Subject: Pod station for our lithography tools

Hello,

Our operators walk reticle pods to each exposure tool one at a time, and the tool waits for them. We need a station that stands against the tool, stores nine closed 150 mm reticle pods (229.8 x 214.5 x 92.5 mm, 1.5 kg loaded) and exchanges them with the tool's port by itself. Pods are used in the order they are loaded. A pod should reach the port within 60 s of the call.

The pod's underside in the port is 925 mm above the floor, and 890 to 960 mm on sister tools. Its centre is 140 mm inside the tool's face, over a trench 160 mm wide and 60 mm deep that is open to the front. Two upright 12 mm docking pins stand 36 mm inside that face, 171 mm left and 260 mm right of the port's centre, and can be caught 160 mm above the floor.

Space is short: 1550 mm wide and 1700 mm high. The body may stand 570 mm out from the tool's face, controls not counted. With nobody at it, nothing may stand out more than 660 mm. It must roll on its own wheels and stay under 250 kg. Operators load by hand, with pod undersides between 450 and 1150 mm. Their hands must not reach moving machinery, and loading must not interrupt a pod on its way into or out of the tool.

It works in a clean room at 20 to 24 °C and is wiped with isopropanol. Whatever touches a pod must be static-dissipative. There is 230 V single phase, fused at 10 A, and no compressed air. We want to service it without undocking.

We plan 20 stations a year at about €38,000 each. You are a small welding, sheet-metal and machining shop. We know that you have no machine that takes a whole frame, and this number pays for no moulds.

Regards

# The design

**What the brief really asks**

The pod is light, so load is a small problem. I rate the handling for 2 kg, or 20 N. Space, guarding and price are harder. The worst cases are a pod at full reach in the port, the lift holding its table with the power off, and an operator loading while the lift moves.

**Nine pods in the space allowed**

At 267 mm a place, 37 mm is left between pods. Two tiers need five places in a row: 1335 mm, plus at least 230 mm for a pod beside them, which is over 1550 mm. Four tiers at 240 mm pitch, starting at 450 mm, put the top pod at 1170 mm, which is over 1150 mm. Three tiers of three fit, with pod undersides at 536, 776 and 1016 mm. The electrics go underneath.

**Rolling the pods instead of fetching them**

The obvious machine is an X-Z robot behind the shelves. Two pods one behind the other take 429 mm, the frame's posts 60 mm and a slide about 60 mm. That leaves 21 mm of the 570 mm for carriage, skins and clearances. It also needs two long servo axes, which the price speaks against.

The order of use is fixed, so each tier can be a conveyor that feeds a lift at its right end. Only the lift needs a servo. Each tier has three zones, each with one stepper. A stepper gives 0.25 N·m / 0.015 m = 17 N at the wheel tread, more than the pod's own weight. The 60 s allowed lets the wheels run at only 150 mm/s.

Lanes are 216 mm wide for a 214.5 mm pod. At the front, ramps lead a pod in from 7 mm off. The rail plates are 10 mm thick: a bearing seat 6.2 mm deep leaves a 3.8 mm shoulder.

**Keeping hands and lift apart**

A light curtain that stopped the lift would interrupt a transfer at every loading. I put a 2 mm steel wall between rack and lift bay, with a 230 x 108 mm hatch for each tier. Three shutters would need three drives and three switches. One plate with bands and windows covers all three hatches and opens them with a stroke of 120 mm, half the tier pitch.

The lift has torque only while this shutter is shut. Since all hatches open together, each lane has a spring-raised gate pin, and only the pin at the lift's tier is drawn down. The light curtain remains, but it only pauses conveyors and shutter. Its beams run up to both posts, so the ears that hold it and the sill's brackets, 12 mm wide, stand behind them.

**The lift**

It needs 480 mm between the outer tiers and has 500 mm. A 200 W servo with a 10:1 gearbox drives a toothed belt: 0.64 N·m x 10 x 0.9 / 0.0159 m = 362 N. The moving parts and a 2 kg pod are estimated at 12 kg, or 118 N. A spring brake holds them if it is rated for more than 118 N x 0.0159 m / 10 = 0.19 N·m, which its data sheet has to show.

We can't mill a welded frame, so the slide's pads stay as welded. The slide has 9 mm holes for M6 screws and stands on 3 mm laminated shims, peeled until it is plumb.

**Reaching into the port**

The fork must run out 380 mm. A single slide needs that plus 105 mm of guide blocks, 485 mm in all. A body at the full 570 mm has a bay of 495 mm, which leaves 10 mm for end stops and clearances, and the pod would still have to overhang the blocks to pass the wall. Two stages of 190 mm fit a body that is 57 mm shallower, so the fork has those. A second belt on the middle plate carries the blade twice as far as the motor drives that plate. At full reach, 20 N puts 20 x 251 / 60 = 84 N on the lower stage's block nearer the port, little for a size 12 guide.

The 150 mm wide blade rises between through shafts 210 mm apart. The wheels between those shafts therefore run on stubs, and the tiers use the same two kinds of wheel. An electric cylinder with a self-locking screw lifts the fork 30 mm, as there is no compressed air.

**Two frames, and a console that is a door**

One long frame would have to be fitted out in sequence. Two frames can be built side by side, and the bay gets its lift while it is still open. They are TIG-welded from 304 tube with 2 mm walls, 30 mm square for most of the rack and 40 mm for the bay, which keeps the mass down. Five M8 bolts join them through sleeves, so that the tubes aren't crushed.

The front of the bay is a hinged console of slotted aluminium profile, held by a guard lock. It opens on the lift. The keyboard shelf folds up, because left open it stands 688 mm from the tool's face. The screen stands on the rack's roof, which the height limit allows.

**Making twenty a year**

- Skins, doors and wall are laser-cut stainless sheet, mostly 1.5 mm and folded where needed, which stands wiping.
- The conveyors' rails and most plates of lift and fork are milled 6061, anodised.
- The 82 wheels of a station are turned from static-dissipative PP. Moulding them would need two moulds.
- Fork lips and pads are static-dissipative PEEK.
- Motors, linear guides, belts, bearings, switches, castors and most electrics are bought.

**Order of assembly**

1. Weld both frames. Screw the wall and shutter to the rack. Fit slide, table, fork and cable chain in the bay.
2. Bolt the frames together and fit the cabinet's electrics.
3. Build each tier on the bench, with its endless belts hung over the shafts before the rails close. Slide it in from the left.
4. Add trays, sill, skins, console and monitor, then the rack's back skin and the cabinet doors.
5. Dock on the pins, level, and anchor the two rear feet.

**Check against the brief**

- Nine pods, undersides at 536 to 1016 mm: met.
- Width: met, about 1381 mm over feet and side catch, which leaves 169 mm of the 1550 mm for the plugs on the left. Height: met, about 1531 mm of 1700 mm with the screen tilted fully.
- Body depth: met, 513 mm. Parked depth, 660 mm allowed: met with the keyboard shelf folded up, about 595 mm with the screen tilted fully, and about 652 mm if it is also left swung aside. Missed if the shelf is left open, at 688 mm: a spring must fold it up.
- Mass: estimated at 195 kg of the 250 kg allowed, to be weighed. It rolls on four castors.
- Port heights of 890 to 960 mm: met, but tight. The empty fork clears the sill by 8.5 mm at 890, and the pod clears the top edge by 3.5 mm at 960. Fork sag must be measured, since the lips return only 4.5 mm under the pod.
- Port and docking: met. At full stroke the pod's centre lands about 141 mm inside the tool's face, so the controller must stop it about 1 mm short. The fork takes 150 x 54 mm of the 160 x 60 mm trench, and 13 mm slots take the docking pins.
- 60 s: the moves add up to about 13 s before acceleration and signals. To be tested.
- Order of use: partly missed. It holds if each tier is filled from its right end, since pods can't pass one another. A returned pod enters at the end where the next one leaves, so it blocks those behind it until it is moved. With nine waiting, no other place is free: may six wait, and one tier take returned pods?
- Hands: met for the lift's own travel, by the interlocked wall, and for conveyors and shutter, by the curtain, if these stop before a hand gets there: to be tested. By ISO 13855, 5 mm beams at 18 mm pitch need 8 x (23 - 14) = 72 mm of the 115 mm to the hatches; a hand crosses the rest in 0.02 s. The stopping times must be added up, and the curtain moved forward if they are longer. The curtain's 44 beams span 43 x 18 = 774 mm of the 794 mm between the posts, which leaves 10 mm at each. With 40 beams it would be 46 mm, and there a hand could reach wheels that push with up to 0.4 N·m / 0.015 m = 27 N and, on the right, the closing shutter, which pushes with up to 50 N and its own weight. Missed for the fork's cylinder and motor: through an open hatch a hand can reach the fork, which they push with up to 200 N and 55 N, and neither is cut off by the shutter's switch. The switch must also cut these two, which need their own supply. The way of this supply to the lift has to be worked out, as a 7.2 mm cable and a 3 mm wire already fill the cable chain's 10 mm clamps.
- Transfers: partly missed. Loading doesn't stop lift or fork while the shutter is shut, but it pauses a pod that is rolling between tier and lift. A door locked while a pod rolls would cure this, but operators would wait at it: is the pause acceptable instead?
- Static: met by wheels, plastic guides and fork. Not shown for the end stops' polyurethane sleeves and the anodised rear guide rods, nor for the way to earth through anodised rails. To be measured; sleeves or rods that fail must be made of the wheels' PP, and rails that fail must be left bare where bearings, studs and screws sit.
- Cleanliness: to be tested, as is the polycarbonate window's resistance to isopropanol. Belts lie below the pods they carry, but above the closed pods of the next tier down.
- Supply: met, 600 W / 230 V = 2.6 A, or 4.3 A at a power factor of 0.6, of the 10 A, and no compressed air. The cabinet's temperature in a room at 24 °C is to be tested.
- Service while docked: partly missed. Lift, cabinet and computer can be reached. Zone motors and their boards lie behind the rack's back skin. Both must move to the front rails, behind the trays; their room beside lamps and buttons has to be worked out. Changing an endless belt means drawing its tier out to the left, which must be tried on a docked station.
- Price: not costed. One servo axis, a single shutter, shims instead of a machined frame, and no moulds serve it.

**A hand at the fork, motors out of reach**

The cut-off of the fork's drives, the zone motors' move and the keyboard shelf's spring aren't in the model that follows yet. The first holds up its release, as a hand can be caught; so does the second, as it changes the rails.

design.py (build123d, millimetres) builds the pieces and their assembly, and ends with product, the parts list, where each made piece names the folder of its shop programs. Its other words: bodies: what moves as one, the first standing still; joins: how the copies of a body hold; joints: a tree, each at 0 in the pose drawn; stops: copies that meet at the end of a range; loops: pins that close a linkage; couples: gears, screws, belts and cables; order: each copy with the way it comes from, and how far; show: about six seconds of the product at work; carries: the load of its use; yearly: how many are made in a year; spec: the ratings, loads, sizes and flows of such a product; drives: what moves each axis; tools: tool points with their payload; harnesses: wires and cables with their ends, holds and runs, cut to length. Part 1 of 8:

FILE: design.py
"""Reticle pod exchanger: three tiers of wheel conveyors, a lift and a stroke-doubling fork that serves a rear port."""
import math
from collections import defaultdict
from functools import cache
from itertools import accumulate, chain, count, cycle, pairwise, repeat

from build123d import *


X, Y, Z = Vector(1, 0, 0), Vector(0, 1, 0), Vector(0, 0, 1)
BOTH = (-1, 1)

# ---------------------------------------------------------------- Sizes

# Frames and skins; x = 0 and y = 0 are the rack frame's left and front faces
SKIN, THIN = 1.5, 1
BEND = 2 * SKIN  # outside radius of a fold
RELIEF = BEND + 0.5  # a flange ends this far short of a corner
TUBE_WALL, TUBE_R = 2, 3
WELD_VENT_D = 3
SLEEVE_D, SLEEVE_BORE = 14, 8.5
RACK_TUBE, BAY_TUBE, BASE_H, TIER_TIE_H = 30, 40, 40, 60
RACK_W, BAY_W, DEPTH, BAY_FRONT = 854, 480, 470, 32
WIDTH, BAY_D = RACK_W + BAY_W, DEPTH - BAY_FRONT
BAY_X, BAY_Y = RACK_W + BAY_W / 2, BAY_FRONT + BAY_D / 2
BASE_Z, DECK_Z, RACK_TOP, BAY_TOP = 92, 413, 1250, 1308
FLOOR_Z, BASE_MID = BASE_Z + BASE_H, BASE_Z + BASE_H / 2
FLOOR_TOP, PARTITION_X = FLOOR_Z + SKIN, RACK_W - RACK_TUBE
RACK_SPAN, RACK_REACH = RACK_W - 2 * RACK_TUBE, DEPTH - 2 * RACK_TUBE
BAY_SPAN, BAY_REACH = BAY_W - 2 * BAY_TUBE, BAY_D - 2 * BAY_TUBE
RACK_XS, RACK_YS = (RACK_TUBE / 2, RACK_W - RACK_TUBE / 2), (RACK_TUBE / 2, DEPTH - RACK_TUBE / 2)
BAY_XS, BAY_YS = (RACK_W + BAY_TUBE / 2, WIDTH - BAY_TUBE / 2), (BAY_FRONT + BAY_TUBE / 2, DEPTH - BAY_TUBE / 2)
RAIL_SCREW_XS = (110, RACK_W / 2, RACK_W - 110)
POST_BOLT_Y, POST_BOLT_ZS, BASE_BOLT_PITCH = DEPTH - 18, (600, 1150), 240  # between the two frames
RACK_SIDE_SCREW_ZS, RACK_BACK_SCREW_ZS = (150, 360, 440, 770, 1170), (150, 480, 830, 1180)
FASCIA_SCREW_PITCH, UPSTAND_SCREW_PITCH, PARTITION_SCREW_ZS = 320, 300, (190, 330)
BAY_BACK_XS, BAY_BACK_SCREW_ZS = (BAY_XS[0], WIDTH - 29), (260, 560, 900, 1250)
RETURN_SCREW_X, RETURN_SCREW_ZS = WIDTH - 11, (420, 980)  # in the side skin's rear flange
BAY_FLOOR_SCREW_PITCH = 300
BAY_SIDE_SCREW_PITCH, BAY_SIDE_SCREW_Z, ROOF_SIDE_PITCH, ROOF_END_PITCH = 334, 886, 165, 356
SIDE_CATCH_Z, SIDE_CATCH_PITCH = 862, 94
BACK, SIDE = DEPTH + SKIN, WIDTH + SKIN
FASCIA_H, UPSTAND_H, SIDE_RETURN = 38, 50, 20.5
SKIN_TOP = RACK_TOP + SKIN - FASCIA_H - 0.5
SIDE_SPLIT = DECK_Z - RACK_TUBE / 2
LEDGE_OUT, LEDGE_DROP, FLOOR_LIP = 16.5, 8.5, 33
SILL_TOP, SILL_D = 460, 62
SILL_BRACKET_Y, SILL_BRACKET_W = 23, 12  # behind the beams
BEAMS, BEAM_PITCH, BEAM_Y, BEAM_HOLE = 44, 18, 13, 5  # the end beams pass 10 from the posts
CURTAIN_L, CURTAIN_W, CURTAIN_H = 790, 14, 13
CURTAIN_EAR_PITCH, CURTAIN_EAR_Y = 730, 11.5  # y from the beams
WINDOW_W, WINDOW_H, WINDOW_Z, WINDOW_R, WINDOW_RIM = 304, 472, 911, 12, 20
WINDOW_PROUD, WINDOW_BEVEL, WINDOW_SCREW_PITCH, WINDOW_SIDE_PAIRS, WINDOW_END_PAIRS, SPARE_HOLE_PITCH = 3, 1, 30, 300, 140, 100
WINDOW_RIM_T, WINDOW_FRAME_T = 5, 4
PORT_W, PORT_H, PORT_SILL, PORT_RIM, PORT_T, PORT_HEIGHT = 280, 240, 828, 24, 8, 925  # it serves port heights of 890 to 960
PORT_R, PORT_SCREW_PITCH = 10, 240
FOOT_PLATE_W, FOOT_PLATE_D, FOOT_PLATE_T = 125, 120, 12
MONITOR_PAD_W, MONITOR_PAD_L, MONITOR_PAD_T = 66, 100, 6
FOOT_D, FOOT_AT, STEM_D = 70, (15, 70), 12
CORNER_FOOT_AT, ANCHOR_Y, ANCHOR_W, ANCHOR_T, ANCHOR_SLOT = (20, 24), 54, 32, 8, (11, 17)
CASTOR_AT, INSET_CASTOR_AT, CASTOR_WHEEL_D, CASTOR_AXLE, CASTOR_TRAIL = (100, 54), (100, 80), 60, 48, 18
DOCK_Z, DOCK_W, DOCK_REACH, DOCK_T = 160, 56, 75, 4
DOCK_SWITCH_X, DOCK_SWITCH_DROP = 80, 14  # from the port's middle and sill
DOCK_H, DOCK_SCREW_ZS, DOCK_SLOT_W, DOCK_SLOT_Y = 62, (DOCK_Z + 26, DOCK_Z + 50), 13, 40
VENT_L, VENT_W, VENT_PITCH, VENT_ROWS, INTAKE_Y, INTAKE_PITCH = 56, 5, 9, 7, 115, 64  # at both ends of the cabinet
FLOOR_SLOT_L, FLOOR_SLOT_W, FLOOR_SLOT_COLUMNS, FLOOR_SLOT_ROWS = 80, 6, (100, 3), (30, 9)  # pitch and number
SEAL_W, SEAL_T, CABINET_SEAL_W, CABINET_SEAL_T = 6, 3, 12, 4  # at port and cabinet soft foam, 12 kPa when squeezed by 1
SEAL_LIP_T, SEAL_LIP_ANGLE = 0.6, 16  # the console's lip under the shut door; free, it stands SEAL_T high

# The pod: SEMI E111, 150 mm, one reticle
POD_L, POD_W, POD_H = 229.8, 214.5, 92.5
POD_DOOR_L, POD_DOOR_W, POD_DOOR_T = 206, 200, 12
POD_RIM_H, DOME_L, DOME_W, DOME_H, POD_WALL, POD_NECK, POD_HANDLE = 18, 210, 194, 82, 4, 60, 100
CARD_XS, CARD_ZS, TAG_X, TAG_D, TAG_ZS = (-16, 78), (24, 76), -32, 14, (34, 64)
RETICLE, RETICLE_T, RETICLE_Z = 152, 6.35, 28  # mask 152
PAYLOAD_KG, POD_LOAD, KEYBOARD_LOAD = 2, 20, 50  # rated; the loads in newtons

# Conveyors; a lane is the height of a pod's underside
TIER_PITCH, POSITION_PITCH, ZONE_PITCH = 240, 290, 267
LANES = [536 + k * TIER_PITCH for k in range(3)]
LANE_Y, LANE_W = 243, 216
ZONE_XS = [158 + k * ZONE_PITCH for k in range(3)]
WHEEL_D, TREAD_W, WHEEL_PITCH, GAUGE = 30, 10, 74, 174
AXLE = -WHEEL_D / 2
SHEAVE_D, CORD_R, CORD_D, GROOVE_W = 24, 11, 3, 3.1
CORD_STRETCH = 0.1  # of a round belt as fitted
GROOVES, WHEEL_L, RAIL_GAP = (13, 21), 24.5, 26  # outward from a tread's inner face
STUB_BORE, HUB_CONE = 11, 8
STUB_RING_D, STUB_RING_W, STUB_RACE_D, STUB_COLLAR, STUB_STUD_L = 13, 9, 9, 0.5, 13  # stud-type track roller
STUB_SEAT = (sum(GROOVES) - STUB_RING_W) / 2  # the roller lies under both grooves
STUB_SHOULDER = STUB_SEAT + STUB_RING_W + STUB_COLLAR
STUB_BARB, STUB_BARB_L, END_FLOAT = 0.3, 0.8, 0.2
SHAFT_D, WHEEL_SEAT_D, JOURNAL_D = 12, 10, 8
SPACER_D, SPACER_BORE = 8, 5.1
RAIL_T, RAIL_DROP, RAIL_TOP, LUG_H = 10, 75, 3, 12
RAIL_IN = GAUGE / 2 + RAIL_GAP
RAIL_MID, RAIL_OUT = RAIL_IN + RAIL_T / 2, RAIL_IN + RAIL_T
TIER_X0, TIER_L, LUG_L = 5, 844, 26
MOTOR_DROP = 48
ZONE_MOTOR_SPAN = math.hypot(WHEEL_PITCH / 2, MOTOR_DROP + AXLE)
NEMA, NEMA_HOLES, NEMA_PILOT, NEMA_L, NEMA_SHAFT_D, NEMA_SHAFT_L = 42, 31, 22, 40, 5, 24  # NEMA 17
TIE_BAR, TIE_Z = 20, -63
TIE_XS = [78 + k * POSITION_PITCH for k in range(3)]
END_STOP_X, END_STOP_Z, END_STOP_D, END_STOP_L = 37, 6, 8, 30
GATE_D, GATE_H, GATE_PIN_D, GATE_STROKE, GATE_SCREW_PITCH = 26, 56, 12, 10, 42
COLLAR_D, COLLAR_BORE, COLLAR_H, COLLAR_Z = 18, 10, 12, RAIL_DROP - 5
RAMP_ANGLE = 30  # of a guide's lead-in, from the upright: a pod slides down it and across the wheels
LANE_GUIDE_X, LANE_RAMP, LANE_MOUTH = 56, 5.5, (20, 3)
GUARD_XS, GUARD_Y, GUARD_H, GUARD_LIP = (50, 800), LANE_Y + 83, 20, 13
GUARD_FOOT, GUARD_SCREW_Y, ROD_SCREW_SEAT = 20, GUARD_Y - 12, 13
BOARD_L, BOARD_W, BOARD_T, BOARD_R, BOARD_INSET, BOARD_LIFT = 120, 60, 1.6, 3, 5, 8
SUPPLY_PLUG, READER_PLUG = (-38.5, 24.5), (-20, -25)
MOTOR_PLUGS, SENSOR_PLUGS = [(-10 + 25 * k, 25) for k in range(3)], [(-2 + 14 * k, -25) for k in range(4)]
BOARD_PLUGS = {"J1": SUPPLY_PLUG, **{f"J{k}": spot for k, spot in enumerate([READER_PLUG, *MOTOR_PLUGS, *SENSOR_PLUGS], 3)}}
TIER_BOARD_X, TIER_BOARD_Z, TIER_SENSOR_Y = sum(ZONE_XS[1:]) / 2, -40, LANE_Y - 72

# Trays
TRAY_SEAMS = (32, 287, 577, 846)
TRAY_KINDS = ("Left", "Middle", "Right")
TRAY_Y, TRAY_H, TRAY_TOP, LEDGE_T, LEDGE_SETBACK = 38.5, 68, 13, 4, 3
TRAY_SCREW_XS = [x + k * POSITION_PITCH for k in range(3) for x in (75, 222)]
LEDGE_SCREW_XS = [*TRAY_SCREW_XS[:-1], 785]  # the last keeps clear of a bearing
LEDGE_SCREW_Y, LEDGE_RAMP = LANE_Y - RAIL_MID - 1, 2
LEDGE_D = LANE_Y - RAIL_IN - TRAY_Y - LEDGE_SETBACK
TRAY_LAMP_XS = [205 + k * POSITION_PITCH for k in range(3)]
TRAY_SCREW_Z, TRAY_BUTTON_Z = -41, -1
TRAY_STANDOFF = 8  # across its flats
BUTTON_PITCH, BUTTON_W, BUTTON_H, BUTTON_STROKE = 28.5, 24, 18, 3
BUTTON_CUTOUT, BUTTON_DEPTH, BUTTON_BARB, BUTTON_ARM = (19.2, 13), 28, 0.6, 12
DUCT_W, DUCT_H, DUCT_SLOT_PITCH, POST_DUCT_SLOT = 25, 40, 15, 18
POST_DUCT_L, TOP_DUCT_L = TIER_PITCH - TIER_TIE_H - 16, 250  # each ends short of the tie above it
TIER_DUCT_Y, TRAY_RETURN = DEPTH - RACK_TUBE - 15, 14

# The wall between rack and bay, and its shutter
WALL_T, WALL_Z0 = 2, LANES[0] - RAIL_DROP - TIER_TIE_H
WALL_FACE = RACK_W + WALL_T
WALL_SCREW_ZS = (WALL_Z0 + TIER_TIE_H / 2, WALL_Z0 + TIER_TIE_H / 2 + TIER_PITCH, RACK_TOP - RACK_TUBE / 2)
HATCH_W, HATCH_ZS, HATCH_R = 230, (-8, 100), 5  # z from a lane
SHUTTER_W, SHUTTER_T, SHUTTER_GAP, SHUTTER_STROKE = 270, 2, 3, TIER_PITCH // 2
SHUTTER_TOP = LANES[-1] + (sum(HATCH_ZS) + SHUTTER_STROKE) / 2
EAR_PITCH, EAR_W, EAR_ZS, EAR_DROP, EAR_REACH = 316, 20, (-26, -14), 34, 28  # z from the shutter's top
TRACK_Z, TRACK_L, TRACK_YS, TRACK_T, TRACK_PLAY, TRACK_SCREW_Y, TRACK_SCREW_PITCH = 800, 560, (-6, 11), 8, 0.5, 6, TIER_PITCH  # y from the shutter's edge
PUSHER_L, PUSHER_ROD_X, PUSHER_ROD_D, PUSHER_NOSE, PUSHER_SCREW_Y, PUSHER_SCREW_ZS = 200, 16, 10, 10, 19, (-128, -28)
SHUTTER_SWITCH_GAP, SHUTTER_SWITCH_T, SHUTTER_SWITCH_L, SHUTTER_SWITCH_SCREW_ZS = 2, 26, 40, (-32, -16)
WALL_TRUNKING_AT = ((LANE_Y - EAR_PITCH / 2, 855), (LANE_Y + EAR_PITCH / 2 + 16, 590))

# Lift slide
LIFT_LANE, LIFT_TRAVEL = LANES[1], 500
SLIDE_X, SLIDE_BACK, SLIDE_Z0, SLIDE_L = 1245, 420, 195, 930
SLIDE_W, SLIDE_D, SLIDE_FLOOR, SLIDE_WALL, CAP_T = 90, 60, 8, 5, 12
COVER_T, COVER_SLOT = 2, 8  # ISO 13857: a slot of 8 lies 20 or more from a nip
PAD_ZS, PAD_XS, PAD_W, PAD_T = (295, 1105), (-14, 46), 30, 8
SHIM_T, SHIM_XS, SLIDE_HOLE = DEPTH - BAY_TUBE - PAD_T - SLIDE_BACK, (-11, 17), 9  # x from the shim's screw
GUIDE_X, GUIDE_L, GUIDE_H, GUIDE_BLOCK_Z = 11, 700, 28, 45  # size 15 rail; x from the slide's middle
CARRIAGE_Z, CARRIAGE_L, CARRIAGE_T, LEG_X, LEG_W, LEG_H = LIFT_LANE - 115, 150, 20, 33, COVER_SLOT - 1, 8
LIMIT_REACH = SLIDE_W / 2 - SLIDE_WALL - LEG_X - LEG_W / 2 - 1  # a sensor's face stands 1 off the carriage
CARRIAGE_BACK = SLIDE_BACK - SLIDE_FLOOR - GUIDE_H
CARRIAGE_FACE = CARRIAGE_BACK - CARRIAGE_T - LEG_H
LIFT_BELT_X, LIFT_BELT_Y, LIFT_BELT_W, LIFT_BELT_T = SLIDE_X - 27.5, SLIDE_BACK - 27.5, 15, 1.7
LIFT_PULLEY_D, LIFT_PULLEY_W, LIFT_PULLEY_Z, LIFT_IDLER_Z = 30.7, 21, 250, 1050
TEETH, LIFT_BELT_PITCH, FORK_BELT_PITCH = 20, 5, 2
CLAMP_XS, CLAMP_L, CLAMP_TEETH, LIFT_TOOTH_W, LIFT_TOOTH_H = (-9, 19), 52, 10, 3, 2.2  # HTD 5M
CLAMP_HEEL_X, BELT_SQUEEZE = 9.5, 0.1
CLAMP_HEEL = LIFT_BELT_T - BELT_SQUEEZE
NIPPLE_Y, NIPPLE_D, DOWEL_D, DOWEL_L = 40, 5, 3, 12
GEARHEAD_PILOT, GEARHEAD_HOLES = 50, 70 / math.sqrt(2)
PLATE_T = 10
GUIDE_SCREW_PITCH, GUIDE_SCREWS, GUIDE_SCREW_SEAT, GUIDE_BLOCK_HOLES = 60, 12, 9.5, 26
SLIDE_SCREW_XS, CAP_SCREW_PITCH, COVER_SCREW_PITCH = (SLIDE_X + 5, SLIDE_X + 28), 76, 36
MOTOR_PLATE_W, MOTOR_PLATE_H, MOTOR_PLATE_SCREW_Y, MOTOR_PLATE_HOLES, GEARHEAD_FLANGE = 68, 104, LIFT_BELT_Y - 5, (32, 86), 8
TENSIONER_X, TENSIONER_W, TENSIONER_D, TENSIONER_ZS, TAKE_UP = LIFT_BELT_X + 12.5, 30, 32, (-22, 30), 4
TENSION_SCREW_X, TENSION_LOCK_X, TENSION_LOCK_ZS = LIFT_BELT_X + 21, LIFT_BELT_X + 36, (LIFT_IDLER_Z - 10, LIFT_IDLER_Z + 18)
CLAMP_SCREW_X, CLAMP_SCREW_PITCH, CLAMP_T, CARRIAGE_SEAT = LIFT_BELT_X + 14, 18, 8, 15.5
BUFFER_AT, BUFFER_D, BUFFER_H, OVERTRAVEL, LIFT_HOME_Z = (SLIDE_X - 8, CARRIAGE_BACK - 12), 15, 15, 5, CARRIAGE_Z - 300
STOP_ROD_L = (SLIDE_L - LIFT_TRAVEL - CARRIAGE_L) // 2 - OVERTRAVEL - BUFFER_H

# Lift table and fork; x from the pod's middle, z from the lane
LIFT_X, LIFT_BOARD_AT = 1045, (SLIDE_X - 10, LANE_Y - 55)
POD_RUN = LIFT_X - POD_L / 2 - END_STOP_X - END_STOP_D / 2
STORED_X = LIFT_X - POD_RUN
STORED_RUN = RACK_XS[1] - COLLAR_D / 2 - POD_L / 2 - STORED_X
LIFT_SHAFT_XS, LIFT_STUB_X, LIFT_RAIL_XS = (-160, -105, 105), 50, (-180, 130)
LIFT_WHEEL_PITCH, LIFT_MOTOR_SPAN = LIFT_SHAFT_XS[2] - LIFT_STUB_X, math.hypot(LIFT_STUB_X, MOTOR_DROP + AXLE)
FORK_GAP, GUIDE_T, GUIDE_RAMP, GUIDE_CORNER, STOP_FINGER = 37, 11, 5, 4, 24
GUSSET_X, GUSSET_L, GUSSET_H = 20, 156, 100
FORK_RISE, FORK_STAGE, SET_DOWN, LIP_CLEAR = 30, 190, 12, 4.5
SEAT_GAP = 1.5  # a pod rolls in this far above the lowered fork's seats
PORT_LEVEL = PORT_HEIGHT - LIFT_LANE - FORK_RISE + SEAT_GAP  # of the lift, where the pod touches the tool's nest
FORK_Y0, FORK_L, FORK_W, FORK_T, BLADE_T = 150, 314, 40, 8, 6
MINI_H, MINI_RAIL_L, MINI_SCREW_PITCH = 13, 310, 50  # size 12 miniature guide
BLADE_Z = -10
MIDDLE_Z = BLADE_Z - MINI_H - FORK_T
FORK_BASE_Z = MIDDLE_Z - MINI_H - FORK_T
FORK_BLOCK_YS = (182, 242)
FORK_BELT_X, FORK_BELT_W, FORK_BELT_T, FORK_PULLEY_D = 25.5, 6, 1, 12.2
FORK_MOTOR_Y, FORK_IDLER_YS, IDLER_THROW = 195, (162, 452), 0.5
GRIP_X, GRIP_W, GRIP_L, GRIP_H = 26.5, 11, 24, 14
GRIP_TEETH, FORK_TOOTH_W, FORK_TOOTH_H = 11, 1.2, 0.75  # GT2
SLIT_X, SLIT_TOP = GRIP_X - FORK_BELT_X - FORK_BELT_W / 2, MINI_H + (FORK_T - FORK_PULLEY_D) / 2
DRIVE_GRIP_Y, BLADE_GRIP_Y, BASE_GRIP_Y = 222, 215, 410
FORK_MOTOR_X, RISER_Y, FORK_HOME_Y = -45, 285, 224
LIP_W, LIP_H, LEAD_IN, SEAT_H, PAD_HOLE = 14, 18, 10, -BLADE_Z - BLADE_T - SEAT_GAP, 6
LOADED_LEVEL, EMPTY_LEVEL = PORT_LEVEL + SET_DOWN, PORT_LEVEL - (LIP_H - SEAT_H) - LIP_CLEAR  # the fork runs over the nest, or under the pod
REACH_FOOT_YS, REACH_SCREW_PITCH, SENSOR_EAR = (13, 27), 7, 9  # y from the reach sensor
TAG_PLATE_W, TAG_PLATE_T, TAG_PLATE_SCREW_ZS, TAG_READER_ZS = 20, 6, (-20, -6), (-14, 30)
LIP_SEAT_L, LIP_SCREW_PITCH, NEST_PADS, BLADE_WING = 20, 24, (126, 122), (75, 73)
RAIL_FOOT_XS, LANE_GUIDE_SCREW_XS, LIFT_SENSOR_X = (-165, -70, 70, 120), (-135, -76, 72, 122), 87
BACK_PLATE_W, BACK_PLATE_SCREW_PITCH, GUSSET_SCREW_PITCH, TABLE_SCREW_Y, TABLE_SCREW_PITCH = 80, 62, 38, -80, 55
RISER_W, RISER_L, RISER_HOLES, RISER_TABLE_HOLES, RISER_ROD_D, RISER_ROD_PITCH = 48, 100, (64, 80), (26, 30), 12, 34
AIR_SLOT_XS, AIR_SLOT_L, LEAD_SLOT_W, LEAD_SLOT_L = (-112, -52), 170, 18, 84
MINI_SCREWS, MINI_SCREW_SEAT, MINI_BLOCK_HOLES, GRIP_SCREW_PITCH = 6, 3.5, 20, 14
MOTOR_BRACKET_T, MOTOR_BRACKET_L, MOTOR_BRACKET_SCREW_YS = 6, 36, (FORK_MOTOR_Y - 18, FORK_MOTOR_Y - 30)

# Electrical cabinet
DOOR_EDGE, DOOR_GAP, DOOR_FACE, DOOR_T, DOOR_Z, DOOR_H = 14, 3, -17, 14, 283, 244
DOOR_W = (RACK_W - DOOR_GAP) / 2 - DOOR_EDGE
DOOR_PIVOT, DOOR_HINGE_Z, DOOR_AJAR, DOOR_SWING = 3.5, 85, 8, 120
SWITCH_AT, LATCH_AT, CATCH_X = (76, 24), (-399, 85), 345  # from a door's hinge line and middle
SWITCH_PLATE_T, SWITCH_DISH = 12, 6
SWITCH_H, SWITCH_D = 62, 62
SWITCH_HOLES, LATCH_SCREW_YS, LATCH_BARREL_D, LATCH_BARREL_L = (48, 80), (-30, -115), 20, 30
DOOR_HINGE_L, DOOR_HINGE_SCREW_X, DOOR_HINGE_SCREW_PITCH = 40, 11.5, 24
CATCH_H, CATCH_BACK, CATCH_SCREW_PITCH = 15, 10, 18
PANEL_X, PANEL_Y, PANEL_W, PANEL_H, PANEL_T = 45, 190, 745, 244, 3
DIN_X, DIN_L, DIN_Z, DIN_H = 60, 660, 258, 7.5  # EN 60715, 35 x 7.5
DEVICES = {  # width, height, depth, in their order on the rail
    "Mains terminals": (42, 50, 48), "Main breaker": (36, 85, 72), "Line filter": (45, 110, 80),
    "Control breaker": (36, 85, 72), "Power supply": (63, 125, 113), "First contactor": (45, 77, 90),
    "Second contactor": (45, 77, 90), "Safety relay": (45, 100, 113), "Controller": (150, 90, 85),
    "Signal terminals": (84, 50, 48)}
DEVICE_GAP, DUCT_APART, SHOULDER, BLOCK_PITCH = 6, 196, 14, 6
PANEL_FOOT, PANEL_SCREW_Y, DIN_SCREW_PITCH = 30, PANEL_Y + 18, 300
SUPPLY_LAMP_AT = (18, -16)  # from the power supply's middle
SERVO_W, SERVO_H, SERVO_D, SERVO_BACK_T, SERVO_SCREW_PITCH = 40, 150, 135, 4, 166
COMPUTER_W, COMPUTER_D, COMPUTER_H, COMPUTER_HOLES, FAN_HOLES = 200, 150, 55, (220, 100), 71.5
FAN_AT, INLET_AT, SOCKET_YS, SOCKET_Z = (290, 300), (390, 320), (260, 300), 215  # y and z on the cabinet's left side
COMPUTER_AT, SERVO_X = (200, 340), 768
EARTH_BAR_AT, EARTH_WAYS, EARTH_PITCH, EARTH_BAR_T = (121, 188), 8, 12, 8
RACK_STUD_Y, LEFT_STUD_AT, RIGHT_STUD_AT = 100, (150, -26), (-30, -100)  # earth studs; on a door, from its hinge line and middle

# Sockets and leads of the bought units
TERMINAL_ROWS = (8, 21)  # behind a device's shoulder
DOOR_ROW, FRONT_ROW, MIDDLE_ROW, REAR_ROW, BACK_ROW = -87, -61, -45, -29, -13  # of plugs, from a device's back
SERVO_PLUG_X, COMPUTER_PORT_Z, MOTOR_PLUG_Y, MOTOR_PLUG_Z, SOCKET_WALL = -4, 25, 42, -195, 1
BULKHEAD_L, SENSOR_L, LIMIT_L, SENSOR_TAIL, TOWER_NECK = 12, 25, 20, 3, 4

# Cable ways
GROMMET_HOLE, BAY_WAY, FRONT_WAY, REAR_WAY = 40, (153, 160), (62, 90), (798, 417)
REAR_SLANT = Vector(0, 32, 42)  # of the cables in the rear way, between the sill rail and the lowest duct
SPLIT_HOLE, MOTOR_WAY, MOTOR_GRIP, ROOF_WAY = 28, (393, 292), 12.5, (760, 340)  # split grommets go round their cables once the plugs have passed
CABINET_DUCT_X, CABINET_DUCT_L, CABINET_DUCT_H, LINK_BOW = 120, 600, 60, 20
DUCT_KNEE, WIRE_BEND = 0.4, 12  # the share of its way to a duct that a wire runs straight, and the widest bend that single wires need
LOWER_DUCT_Z, UPPER_DUCT_Z = DIN_Z - DUCT_APART / 2, DIN_Z + DUCT_APART / 2
DUCT_LANES = [PANEL_Y - 51 + 14 * k for k in range(4)]  # the harnesses lie one behind another
TRUNKING, TRUNKING_L, TRUNKING_MOUTH, LEAD_SLOT_X, LEAD_SLOT_Y = 16, 350, 3, LIFT_X + 143, 234
LOCK_TRUNKING_Z, LIMIT_TRUNKING_Z, DOCK_TRUNKING_Z, CONSOLE_TRUNKING_Z = 370, 660, 535, 840
TIER_LOOM_Z, TRAY_LOOM_Y, TRAY_LOOM_Z, TRAY_RISE_AT = -57, LANE_Y - RAIL_OUT - 4, TRAY_SCREW_Z + 9, (39, 60)
TRAY_SPLICE_X, CONSOLE_SPLICE_XS = 130, (1185, 1160)

# Cable fixings
CORD, THICK_CORD = 10, 14  # what a clamp and a large clamp hold
BAND_T, CLAMP_TAB, SADDLE_H, PEG_HOLE, PEG_D = 1, 8, 5, 8.2, 8.4
STUD_FLANGE_D, STUD_FLANGE, LUG_T = 12, 0.8, 1
DOOR_CLAMP_AT, POST_CLAMP_Z = (SWITCH_AT[0], -62), 335  # the isolator's loom; on the door, from its hinge line and middle
SILL_CLAMP_X, SILL_CLAMP_TURN, CONSOLE_CLAMP_Z, CONSOLE_MOUNT_ZS = 1260, 65, 520, (665, 815, 960)
RISER_Y_BACK, RISER_ZS, RECEIVER_MOUNT_YS = DEPTH - 15, [lane - 20 for lane in LANES] + [1100], (340, 140)
FEED_MOUNT_Y, FEED_MOUNT_ZS, LIMIT_MOUNT_ZS, SHUTTER_MOUNT_Z, DOCK_MOUNT_X = 50, (240, 450, 660), (290, 900), 230, 1010
TIE_SLOT, TIE_HOLE, TIE_PITCH = (6, 3), 4.5, 11  # a tie passes two slots in a sheet, or two holes in a plate
INLET_TIE_X, INLET_TIE_YS, SUPPLY_TIE_XS, DATA_TIE_XS, DATA_TIE_Y = 42, (370, 235), (200, 330, 430, 580, 730), (440, 570, 700), 240
PANEL_TIE_X, PANEL_TIE_ZS, DECK_TIE_Y, DOOR_TIE_AT, DATA_TIE_AT = 56, (220, 280), 72, (55, 185), (800, 208)
RACK_TIE_Y, RACK_TIE_ZS, MOTOR_TIE_YS, MOTOR_TIE_Z = 270, (348, 370), (120, 250), 312
BAY_TIE_X, BAY_TIE_YS, BAY_TIE_XS, CONSOLE_TIE_Y, LIFT_TIE_Y, LIMIT_TIE_Y = 912, (225, 360), (960, 1080, 1200), 92, 116, 400
TRAY_TIE_XS = (90, 290, 430, 610, 700)  # between the rollers
SENSOR_TIE_YS, FEED_TIE_X, FEED_TIE_Z = (235, 295), 697, -46  # under a tie bar, and on a finger of the tier's duct
TABLE_TIES = {"fork": (LIFT_X + 80, 218), "conveyor": (LIFT_X + 44, 178), "riser": (LIFT_X + 110, 297), "reach": (LIFT_X + 60, 340)}
RAIL_MOUNT_Z, TABLE_EARTH_AT, CABLE_POST_AT, CABLE_POST_H = -32, (SLIDE_X, 293), (LIFT_X + 154, 148), 80
LEAD_BRACKET_X, LEAD_BRACKET_DROP, LEAD_BRACKET_REACH, LEAD_BRACKET_W = 10, 70, 37, 20  # its tie, from the sensor's seat

# The lift's cable chain
LINKS, LINK_PITCH, LINK_BEND, LINK_PLAY = 11, 50, 36, 4  # bend and play in degrees at a pin
LINK_W, LINK_H, LINK_WALL, LINK_PIN_D = 36, 26, 3, 8
CHAIN_R = LINK_PITCH / 2 / math.sin(math.radians(LINK_BEND / 2))
CHAIN_FOOT, CHAIN_EAR_Z, CHAIN_EAR_PITCH, CHAIN_END_L, CHAIN_PLATE_T = 8, 40, 40, 58, 6
CHAIN_X, CHAIN_Y, CHAIN_Z = SLIDE_X + GUSSET_X + PLATE_T / 2 + CHAIN_FOOT + LINK_W / 2, 295, 595  # the pin on the lift

# Console door
PROFILE, SLOT_PITCH, SLOT_LIP, CORE_HOLE = 60, 30, 2, 6.8
CONSOLE_X, CONSOLE_Z0, CONSOLE_TOP, END_CAP_T = BAY_X + SKIN, 50, BAY_TOP + SKIN, 3.5
CONSOLE_FACE, CONSOLE_SWING = -PROFILE / 2 - SKIN, 180
CONSOLE_SCREW_ZS = [100 + k * 386 for k in range(4)]
CONSOLE_HINGE_ZS, HINGE_L, HINGE_OFFSET, HINGE_SCREW_PITCH = (674, 1159), 84, 4.75, 29
RECESS_W, RECESS_H, RECESS_D, RECESS_Z = 320, 183, 35, 798
STOP_Z, STOP_HOLE, STOP_STROKE = 1196, 22.3, 4
STOP_DEPTH, BUZZER_D, STRIP_W, STRIP_L, STRIP_H = 45, 32, 28, 86, 20
CONSOLE_BUTTON_Z = 1116
CONSOLE_BUTTONS = (("reset", "Blue", -104), ("power", "Green", -104 + BUTTON_PITCH),
                   ("start", "Green", -BUTTON_PITCH), ("pause", "Yellow", 0), ("halt", "Red", BUTTON_PITCH))
TOWER_X, TOWER_Z, TOWER_W, TOWER_D, TOWER_BACK, TOWER_H = 1228, 1030, 80, 37.5, 14, 196
LENS_H, LENS_PITCH, LENS_FLUTES = 22, 30, 14
LENS_ZS = [42 + k * LENS_PITCH for k in range(4)]
TOWER_SCREW_PITCH, READER_SCREW_PITCH, READER_SCREW_Y, STRIP_SCREW_PITCH = 150, 50, 28, 100
READER_X, READER_Z, BUZZER_Z, GUARD_LOCK_Z = 976, 600, 590, 700
READER_W, READER_D, READER_H, STRIP_Z = 70, 45, 30, 1080
GUARD_LOCK_W, GUARD_LOCK_PITCH, ARMATURE_XS, ARMATURE_T = 25, 60, (-5.5, 14.5), 6
READER_SLOT, SOUND_HOLE, CONSOLE_RAIL_SCREW_PITCH = (60, 8), 9, 163
CONSOLE_DUCT_X, CONSOLE_DUCT_L, CONSOLE_DUCT_ZS = 935, 270, (STRIP_Z, 640)
KEY_LEAD_X, KEY_LEAD_Z, KEY_LEAD_SLOT, HEEL_W = 148, RECESS_Z - 15, (14, 23), 276  # the slot passes the keyboard's plug
KEY_TIE_Z, KEY_PLUG = 700, Vector(CONSOLE_X + KEY_LEAD_X, 5, 610)
SHELF_W, SHELF_L, SHELF_H, SHELF_HEEL, SHELF_DROOP, CLIP_R = 316, 178, 18, 3.4, 8, 2
SHELF_T, HEEL_BAR_D, HEEL_BAR_H = 2.5, 25, 15
SHELF_LEAF_T, SHELF_PIN_D, SHELF_PIN_Z, PULL_W, PULL_H, PULL_Y = 1.5, 3, 3.5, 40, 15, -130
KNUCKLE_D = SHELF_PIN_D + 2 * SHELF_LEAF_T
SHELF_BEND = 2 * SHELF_T
SHELF_HINGE_L, SHELF_KNUCKLE, SHELF_SCREW_PITCH, CLIP_W, CLIP_T, CLIP_H = 270, 30, 92, 42, 12, 19
KEYBOARD_W, KEYBOARD_D, KEYBOARD_H, KEYBOARD_Y, KEY_PITCH = 305, 146, 18, -87, 19

# Monitor and its bracket
MONITOR_W, MONITOR_H, MONITOR_T, MONITOR_HUMP, SCREEN_W, SCREEN_H = 428, 272, 18, 26, 394, 232
MONITOR_LEAN, TILT_LIMIT, MONITOR_SWING = 5, 10, 30
POST_X, POST_Y, POST_W, POST_TOP, POST_FOOT, POST_FOOT_HOLES = 805, 182, 45, 1349, 88, 68
SPIGOT_D, SPIGOT_L, STOP_PIN_D, STOP_PIN_L, STOP_PIN_SEAT, STOP_PIN_R = 22, 30, 6, 16, 12, 16.5
LOCK_Z, LOCK_GROOVE_D, LOCK_GROOVE_W = 7, 18, 7
LEVER_L = 63
POST_H, HUB_TOP_D, HUB_BLEND = POST_TOP - RACK_TOP - SKIN - PLATE_T, 30, 5
ARM_L, ARM_W, ARM_H, TILT_Z = 205, 26, 30, 36
VESA, VESA_T, LUG_W = 100, 6, 12  # VESA 100
POST_SCREW_PITCH, LUG_SCREW_PITCH, TILT_WASHER_T = 26, 19, 1.6

# Standard parts
PITCH = {3: 0.5, 4: 0.7, 5: 0.8, 6: 1, 8: 1.25, 12: 1.75}
CLEARANCE = {3: 3.4, 4: 4.5, 5: 5.5, 6: 6.6, 8: 9}
HEADS = {  # diameter, height, key
    "ISO7380": {3: (5.7, 1.65, 2), 4: (7.6, 2.2, 2.5), 5: (9.5, 2.75, 3), 6: (10.5, 3.3, 4), 8: (14, 4.4, 5)},
    "ISO4762": {3: (5.5, 3, 2.5), 4: (7, 4, 3), 5: (8.5, 5, 4), 6: (10, 6, 5), 8: (13, 8, 6)}}
BEARING_D, BEARING_W = 16, 5  # 688
PRESS_IN_STEEL, PRESS_IN_ALLOY, PRESS_IN_PLASTIC, KNURL_RISE, PLAY = 0.004, 0.015, 0.08, 0.08, 0.05  # on the diameter; journals k5
BEARING_SEAT, DOWEL_HOLE = BEARING_D + 0.01, DOWEL_D + 0.03  # seats H7: the outer rings slide in by hand
CLINCH_HOLE, RIVET_HOLE, RIVET_HEAD, RIVET_BULGE = {4: 5.4, 5: 6.4}, {4: 6, 5: 7}, 0.5, 1.5
BRACKET_L, BRACKET_T, BRACKET_HOLE = 28, 4, 18  # corner bracket: leg, wall, and from the corner to each hole
FLANGE_T, LIGHT_FLANGE_T = 3, 2  # under the screws of bought units

# ---------------------------------------------------------------- Layout
# Each module lays its copies out in the order of assembly, and notes their bodies, joins and joints.

PLACES, BODIES, SCREWS, THREADS = defaultdict(list), defaultdict(list), {}, defaultdict(list)
JOINS, JOINTS, STOPS, LOOPS, COUPLES, DRIVES = [], [], [], [], [], []
EARTH_POINTS, CLIPS, MOUNTS = {}, {}, {}
GROUP_NUMBERS = defaultdict(lambda: count(1))


def sin(degrees):
    return math.sin(math.radians(degrees))


def cos(degrees):
    return math.cos(math.radians(degrees))


def ramp_height(width):
    return width * cos(RAMP_ANGLE) / sin(RAMP_ANGLE)


def at(x, y, z, way=Z, across=None):
    """A place whose z axis points along way."""
    return Location(Plane((x, y, z), x_dir=across or (Y if abs(way.X) > 0.9 else X), z_dir=way))


def grid(xs, ys, zs, way=Z):
    """Places at every combination of the coordinates; each is a number or several."""
    xs, ys, zs = (v if isinstance(v, (list, tuple)) else [v] for v in (xs, ys, zs))
    return [at(x, y, z, way) for z in zs for y in ys for x in xs]


def pair(middle, apart):
    return [middle - apart / 2, middle + apart / 2]


def row(middle, pitch, number):
    return [middle + (k - (number - 1) / 2) * pitch for k in range(number)]


def four_places(apart_x, apart_y, z=0, way=Z):
    """Four places on a rectangle about the origin."""
    return grid(pair(0, apart_x), pair(0, apart_y), z, way)


def on(bases, places):
    """The places, repeated on each base."""
    return [base * place for base in bases for place in places]


def raised(places, by):
    return on(places, [Pos(0, 0, by)])


def lay(piece, places, body="frame"):
    """Adds copies of a piece to a body, and gives their names."""
    names = [f"{piece}-{len(PLACES[piece]) + k + 1}" for k in range(len(places))]
    PLACES[piece] += places
    BODIES[body] += names
    return names


def put(names, way=None, travel=60):
    """way: where the copies come from, or a list of moves from their place outward."""
    if isinstance(way, list):
        return {"put": names, "path": [list(move) for move in way]}
    return {"put": names, "from": list(way), "travel": travel} if way else {"put": names}


def fit(piece, places, way=None, body="frame", travel=60):
    return put(lay(piece, places, body), way, travel)


def screws(piece, size, places, body="frame", travel=None, path=None):
    """Screws that all go in the same way; a place is the seat of a head. Those of conveyors, gates, lift, fork and latch get thread locker."""
    SCREWS[piece] = size
    return fit(piece, places, path or Plane(places[0]).z_dir, body, travel or screw_sizes(size)[2] + 2)


def one_by_one(step):
    return [{**step, "put": [name]} for name in step["put"]]


def rail_screws(piece, size, places, body, covered, blocks, shift):
    """The screws at the covered indices go in last, with the guide blocks pushed aside."""
    return [screws(piece, size, [place for k, place in enumerate(places) if k not in covered], body, 40),
            {**screws(piece, size, [places[k] for k in covered], body, 40), "aside": {name: list(shift) for name in blocks}}]


def screw_sizes(size):
    standard, thread = size.split(" M")
    return standard, *map(int, thread.split("x"))


def group(name, steps, way=None, travel=60):
    """Built on the bench, then fitted as one."""
    name = f"{name} {next(GROUP_NUMBERS[name])}"
    return [{"group": name, "steps": steps}, put(["@" + name], way, travel)]


def wound(names):
    return {"put": names, "in_place": "wound"}


def join(kind, firsts, seconds):
    JOINS.extend([a, b, kind] for a in firsts for b in seconds)


def join_pairs(kind, firsts, seconds):
    JOINS.extend([a, b, kind] for a, b in zip(firsts, seconds, strict=True))


def joint(kind, body, parent, place, **more):
    """A joint along or about the place's z axis, named as the body that it moves."""
    plane = Plane(place)
    JOINTS.append({"name": body, "type": kind, "on": parent, "moves": body, "at": list(plane.origin), "axis": list(plane.z_dir), **more})


def stop(name, value, first, second):
    STOPS.append({"joint": name, "at": value, "between": [first, second]})


def weld_stud(place, host, body="frame"):
    """Stud-welded before the other face is polished."""
    stud = lay("Weld stud", [place], body)
    join("weld", stud, host)
    return put(stud, Plane(place).z_dir, 20)


def stud_nut(place, body):
    return fit("Stud nut", [place], Plane(place).z_dir, body, 20)


def earth_point(name, place, host, body="frame"):
    """A stud for a protective conductor alone; the lug's barrel points along the place's x axis."""
    stud = weld_stud(place, host, body)
    EARTH_POINTS[name] = stud["put"][0], 5, place * Pos(0, 0, STUD_FLANGE)
    return [stud, stud_nut(place * Pos(0, 0, STUD_FLANGE + LUG_T), body)]


def clamp_screw_seat(d):
    return Pos(d / 2 + CLAMP_TAB, 0, 2 * BAND_T)


def p_clip(name, place, body, d=CORD):
    """It is sprung round its harness; the place lies under this, with x toward the screw."""
    step = fit("Cable clamp" if d == CORD else "Large cable clamp", [place], Plane(place).z_dir, body, 20)
    CLIPS[name] = step["put"][0], d
    return step


def cable_clamp(name, place, body="frame", d=CORD):
    return [p_clip(name, place, body, d), screws("Cable clamp screw", "ISO7380 M5x8", [place * clamp_screw_seat(d)], body, 60)]


def tie_bases(name, host, places):
    """Stuck on inside the console, for a harness that runs upright."""
    way = Plane(places[0]).z_dir
    MOUNTS[name] = lay("Tie base", [at(*place.position, way, Z) for place in places], "console")
    join("glue", MOUNTS[name], [host])
    return put(MOUNTS[name], [15 * way, 100 * Y])


def tie_mounts(name, host, places, along, body="frame", path=None):
    """Their ribbed pegs are pushed into drilled holes."""
    way = Plane(places[0]).z_dir
    MOUNTS[name] = lay("Tie mount", [at(*place.position, way, along) for place in places], body)
    join("press", MOUNTS[name], [host])
    return put(MOUNTS[name], path or way, 15)

def rack_frame():
    """TIG-welded tubes, ground flush."""
    left, right = ([lay(f"Rack {side} {end} post", [Pos(x, y, BASE_Z)])[0] for end, y in zip(("front", "rear"), RACK_YS)]
                   for side, x in zip(("left", "right"), RACK_XS))
    top, rails, ties = RACK_TOP - RACK_TUBE / 2, [], []
    for end, y, *posts in zip(("front", "rear"), RACK_YS, left, right):
        for level, z in (("base", BASE_MID), ("sill", SIDE_SPLIT), ("top", top)):
            rails += lay(f"Rack {end} {level} rail", [at(RACK_TUBE, y, z, X)])
            join("weld", rails[-1:], posts)
    for side, x, posts in zip(("left", "right"), RACK_XS, (left, right)):
        ties.append(lay(f"Rack {side} base tie", [at(x, RACK_TUBE, BASE_MID, Y)])
                    + lay("Tier tie", grid(x, RACK_TUBE, [lane - RAIL_DROP - TIER_TIE_H / 2 for lane in LANES], Y))
                    + lay(f"Rack {side} top tie", [at(x, RACK_TUBE, top, Y)]))
        join("weld", ties[-1], posts)
    bearer = lay("Rack floor rail", [at(RACK_TUBE, PANEL_Y - RACK_TUBE / 2, FLOOR_Z - RACK_TUBE / 2, X)])  # under the electrical plate
    join("weld", bearer, [side[0] for side in ties])
    pad = lay("Monitor pad", [Pos(RACK_W - RACK_TUBE, POST_Y, RACK_TOP)])
    join("weld", pad, ties[1][-1:])
    corners = [Pos(0, 0, BASE_Z - FOOT_PLATE_T), at(0, DEPTH, BASE_Z, -Z)]
    return [put(left[:1]), put(ties[0], Y), put(left[1:], Y), put(rails + bearer, X), put(right, X), put(ties[1], X), put(pad, Z),
            *earth_point("rack", at(RACK_XS[0], RACK_STUD_Y, FLOOR_Z, Z, Y), ties[0][:1]), *running_gear(corners, FOOT_AT, INSET_CASTOR_AT, ties[0][:1], rails[::3])]


def bay_frame():
    """TIG-welded tubes, with two tapped pads for the lift slide."""
    left, right = ([lay(f"Bay {side} {end} post", [Pos(x, y, BASE_Z)])[0] for end, y in zip(("front", "rear"), BAY_YS)]
                   for side, x in zip(("left", "right"), BAY_XS))
    levels, rails, ties = (("base", BASE_MID), ("top", BAY_TOP - BAY_TUBE / 2)), [], []
    for end, y, *posts in zip(("front", "rear"), BAY_YS, left, right):
        for level, z in levels:
            rails += lay(f"Bay {end} {level} rail", [at(RACK_W + BAY_TUBE, y, z, X)])
            join("weld", rails[-1:], posts)
    for side, x, posts in zip(("left", "right"), BAY_XS, (left, right)):
        ties.append([lay(f"Bay {side} {level} tie", [at(x, BAY_FRONT + BAY_TUBE, z, Y)])[0] for level, z in levels])
        join("weld", ties[-1], posts)
    cross = lay("Bay cross rail", grid(RACK_W + BAY_TUBE, BAY_YS[1], PAD_ZS, X))
    pads = lay("Slide pad", grid(SLIDE_X, DEPTH - BAY_TUBE, PAD_ZS, -Y))
    join("weld", cross, [left[1], right[1]])
    join_pairs("weld", pads, cross)
    bracket = lay("Chain plate", [at(CHAIN_X + LINK_W / 2 + CHAIN_FOOT, BAY_FRONT + BAY_TUBE, CHAIN_Z + CHAIN_EAR_Z, X)])
    join("weld", bracket, right[:1])
    corners = [at(WIDTH, BAY_FRONT, BASE_Z, -Z, -X), at(WIDTH, DEPTH, BASE_Z - FOOT_PLATE_T, Z, -X)]
    return [put(left[:1]), put(ties[0], Y), put(left[1:], Y), put(rails + cross, X), put(right, X), put(ties[1], X), put(pads, -Y),
            put(bracket, Y), *earth_point("bay", at(BAY_XS[0], BAY_Y, FLOOR_Z), ties[0][:1]), *running_gear(corners, CORNER_FOOT_AT, CASTOR_AT, ties[1][:1], rails[::2])]


def running_gear(corners, front_foot, front_castor, tie, rails):
    """Two corner plates, each with a castor, and a foot that lifts it 2 off the floor. Once docked, the rear foot is bolted down."""
    plates, under = lay("Foot plate", corners), BASE_Z - FOOT_PLATE_T
    join("weld", plates, tie)
    join_pairs("weld", plates, rails)
    feet, castors = ([Pos(*tuple((corner * Pos(*spot)).position)[:2]) for corner, spot in zip(corners, spots)]
                     for spots in ((front_foot, FOOT_AT), (front_castor, CASTOR_AT)))
    castors, steps = raised(castors, under), [put(plates, -Z)]
    for place in castors:
        name, axle = f"castor {len(PLACES['Castor fork']) + 1}", place * at(CASTOR_TRAIL, 0, -CASTOR_AXLE, Y)
        steps.append(put(lay("Castor fork", [place]) + lay("Castor wheel", [axle], name), -Z))
        joint("hinge", name, "frame", axle)
    return [*steps, fit("Foot nut", on(feet, [at(0, 0, under, -Z)]), -Z), fit("Levelling foot", feet[:1], -Z), fit("Anchor foot", feet[1:], -Z)]


def frames():
    """The feet stand at the outer ends only: the two bolts in the base take the pull, and the frames bear on each other at the top."""
    bolts = (grid(RACK_W - RACK_TUBE, POST_BOLT_Y, POST_BOLT_ZS, -X) + grid(RACK_W - RACK_TUBE, pair(BAY_Y, BASE_BOLT_PITCH), BASE_MID, -X)
             + grid(RACK_W - RACK_TUBE, BAY_YS[0], RACK_TOP - RACK_TUBE / 2, -X))
    nuts = on(bolts, [at(0, 0, -RACK_TUBE - BAY_TUBE, -Z)])
    return [*group("rack frame", rack_frame()), *bay_wall(),
            *group("bay", [*bay_frame(), *lift_column(), *lift_table(), *fork(), *cable_chain()], X),
            *one_by_one(fit("Rack sleeve", bolts, -X, travel=45)), *one_by_one(fit("Bay sleeve", nuts, X, travel=45)),
            *one_by_one(screws("Frame bolt", "ISO4762 M8x80", bolts)), *one_by_one(fit("Frame nut", nuts, X, travel=15))]


def device_x(name):
    """The middle of a device on the rail."""
    before = list(DEVICES)[:list(DEVICES).index(name)]
    return DIN_X + DEVICE_GAP + sum(DEVICES[n][0] + DEVICE_GAP for n in before) + DEVICES[name][0] / 2


def electrical_plate():
    rail = lay("Device rail", [Pos(DIN_X, PANEL_Y, DIN_Z)])
    devices = [lay(name, [Pos(device_x(name), PANEL_Y - DIN_H, DIN_Z)])[0] for name in DEVICES]
    plate = lay("Electrical plate", [Pos(PANEL_X, PANEL_Y, FLOOR_Z + SKIN)])
    ducts = lay("Lower duct", grid(CABINET_DUCT_X, PANEL_Y, LOWER_DUCT_Z, -Y)) + lay("Cabinet duct", grid(CABINET_DUCT_X, PANEL_Y, UPPER_DUCT_Z, -Y))
    bar = [at(EARTH_BAR_AT[0], PANEL_Y, EARTH_BAR_AT[1], -Y)]
    join("snap", devices, rail)
    join("glue", ducts, plate)
    return [put(plate), put(rail, -Y),
            screws("Device rail screw", "ISO7380 M4x6", grid(row(DIN_X + DIN_L / 2, DIN_SCREW_PITCH, 3), PANEL_Y - 1, DIN_Z, -Y)),
            fit("Earth bar", bar, -Y), screws("Earth bar screw", "ISO7380 M4x12", on(bar, grid(pair(0, (EARTH_WAYS + 1) * EARTH_PITCH), 0, EARTH_BAR_T))),
            put(ducts, -Y), put(devices, -Y),
            fit("Supply lamp", [at(device_x("Power supply"), PANEL_Y - DIN_H - DEVICES["Power supply"][2], DIN_Z, -Y) * Pos(*SUPPLY_LAMP_AT)], -Y),
            fit("Servo drive", [Pos(SERVO_X, PANEL_Y, DIN_Z)], -Y),
            screws("Servo drive screw", "ISO7380 M4x8", grid(SERVO_X, PANEL_Y - SERVO_BACK_T, pair(DIN_Z, SERVO_SCREW_PITCH), -Y))]


def cabinet():
    floor, deck = FLOOR_TOP, DECK_Z + SKIN
    plate_feet, computer_feet = grid(RAIL_SCREW_XS, PANEL_SCREW_Y, floor), on([Pos(*COMPUTER_AT)], four_places(*COMPUTER_HOLES, floor))
    floor_nuts = lay("Floor nut", on(plate_feet + computer_feet, [at(0, 0, -SKIN, -Z)]))
    join("press", floor_nuts, ["Cabinet floor-1"])
    wall, curtain_xs, curtain_y = PARTITION_X, pair(RACK_W / 2, CURTAIN_EAR_PITCH), BEAM_Y + CURTAIN_EAR_Y
    return [
        *group("cabinet floor", [fit("Cabinet floor", [Pos(RACK_TUBE + 0.5, 0, FLOOR_Z)]), put(floor_nuts, -Z)], [5 * Z, -500 * Y]),
        fit("Cabinet partition", [Pos(wall, RACK_TUBE, FLOOR_Z + 2)], -X, travel=120),
        *(screws("Partition screw", "ISO7380 M4x8", grid(RACK_XS[1], DEPTH / 2 + side * (RACK_REACH / 2 - SKIN), PARTITION_SCREW_ZS, -side * Y), travel=120)
          for side in BOTH),
        fit("Grommet", [at(wall, *BAY_WAY, X)], -X, travel=120),
        screws("Cabinet floor screw", "ISO7380 M4x8", grid(RAIL_SCREW_XS[::2], RACK_YS, floor)),
        *group("electrical plate", electrical_plate(), Z, 350),
        screws("Electrical plate screw", "ISO7380 M4x8", raised(plate_feet, PANEL_T)),
        fit("Computer", [Pos(*COMPUTER_AT, floor)], Z, travel=350),
        screws("Computer screw", "ISO7380 M4x8", raised(computer_feet, LIGHT_FLANGE_T)),
        fit("Door catch", grid(pair(RACK_W / 2, RACK_W - 2 * (DOOR_EDGE - DOOR_PIVOT + CATCH_X)), RACK_YS[0], DECK_Z - RACK_TUBE), -Y),
        screws("Door catch screw", "ISO7380 M4x20", on(PLACES["Door catch"], grid(pair(0, CATCH_SCREW_PITCH), 0, -CATCH_H, -Z))),
        fit("Rack deck", [Pos(RACK_W / 2, 0, DECK_Z)], -Y, travel=500),
        fit("Grommet", [at(*way, deck, -Z) for way in (FRONT_WAY, REAR_WAY)], Z),
        fit("Curtain emitter", [Pos(RACK_W / 2, BEAM_Y, deck)], Z),
        screws("Deck screw", "ISO7380 M4x10", grid(curtain_xs, curtain_y, deck + FLANGE_T) + grid(RAIL_SCREW_XS, RACK_YS[1], deck)),
        fit("Curtain receiver", [at(RACK_W / 2, BEAM_Y, RACK_TOP - RACK_TUBE, -Z)], -Z),
        screws("Curtain screw", "ISO7380 M4x8", grid(curtain_xs, curtain_y, RACK_TOP - RACK_TUBE - FLANGE_T, -Z)),
        fit("Bay floor", [Pos(BAY_X, BAY_Y, FLOOR_Z)], -Y, travel=500),
        screws("Bay floor screw", "ISO7380 M4x8", grid(pair(BAY_X, BAY_FLOOR_SCREW_PITCH), BAY_YS, floor))]


def sill():
    brackets = [at(RACK_TUBE, SILL_BRACKET_Y, SILL_TOP), at(RACK_W - RACK_TUBE, SILL_BRACKET_Y, SILL_TOP, Z, -X)]
    channel, nuts = lay("Sill", [Pos(RACK_W / 2, 0, DECK_Z + SKIN)]), lay("Sill nut", on(brackets, [at(BRACKET_HOLE, 0, -SKIN, -Z)]))
    join("press", nuts, channel)
    return [*group("sill", [put(channel), put(nuts, -Z)], [16 * Z, -100 * Y]),
            fit("Sill bracket", brackets, -Y), *bracket_screws("Sill screw", brackets, "frame")]


def bracket_screws(piece, brackets, body):
    holes = on(brackets, [Pos(BRACKET_HOLE, 0, BRACKET_T), at(BRACKET_T, 0, BRACKET_HOLE, X)])
    return [screws(piece, "ISO7380 M5x12", [place], body, 40) for place in holes]


def wheel_place(x, z, side):
    """On a tread's inner face, looking out toward its rail."""
    return at(x, LANE_Y + side * GAUGE / 2, z, side * Y)
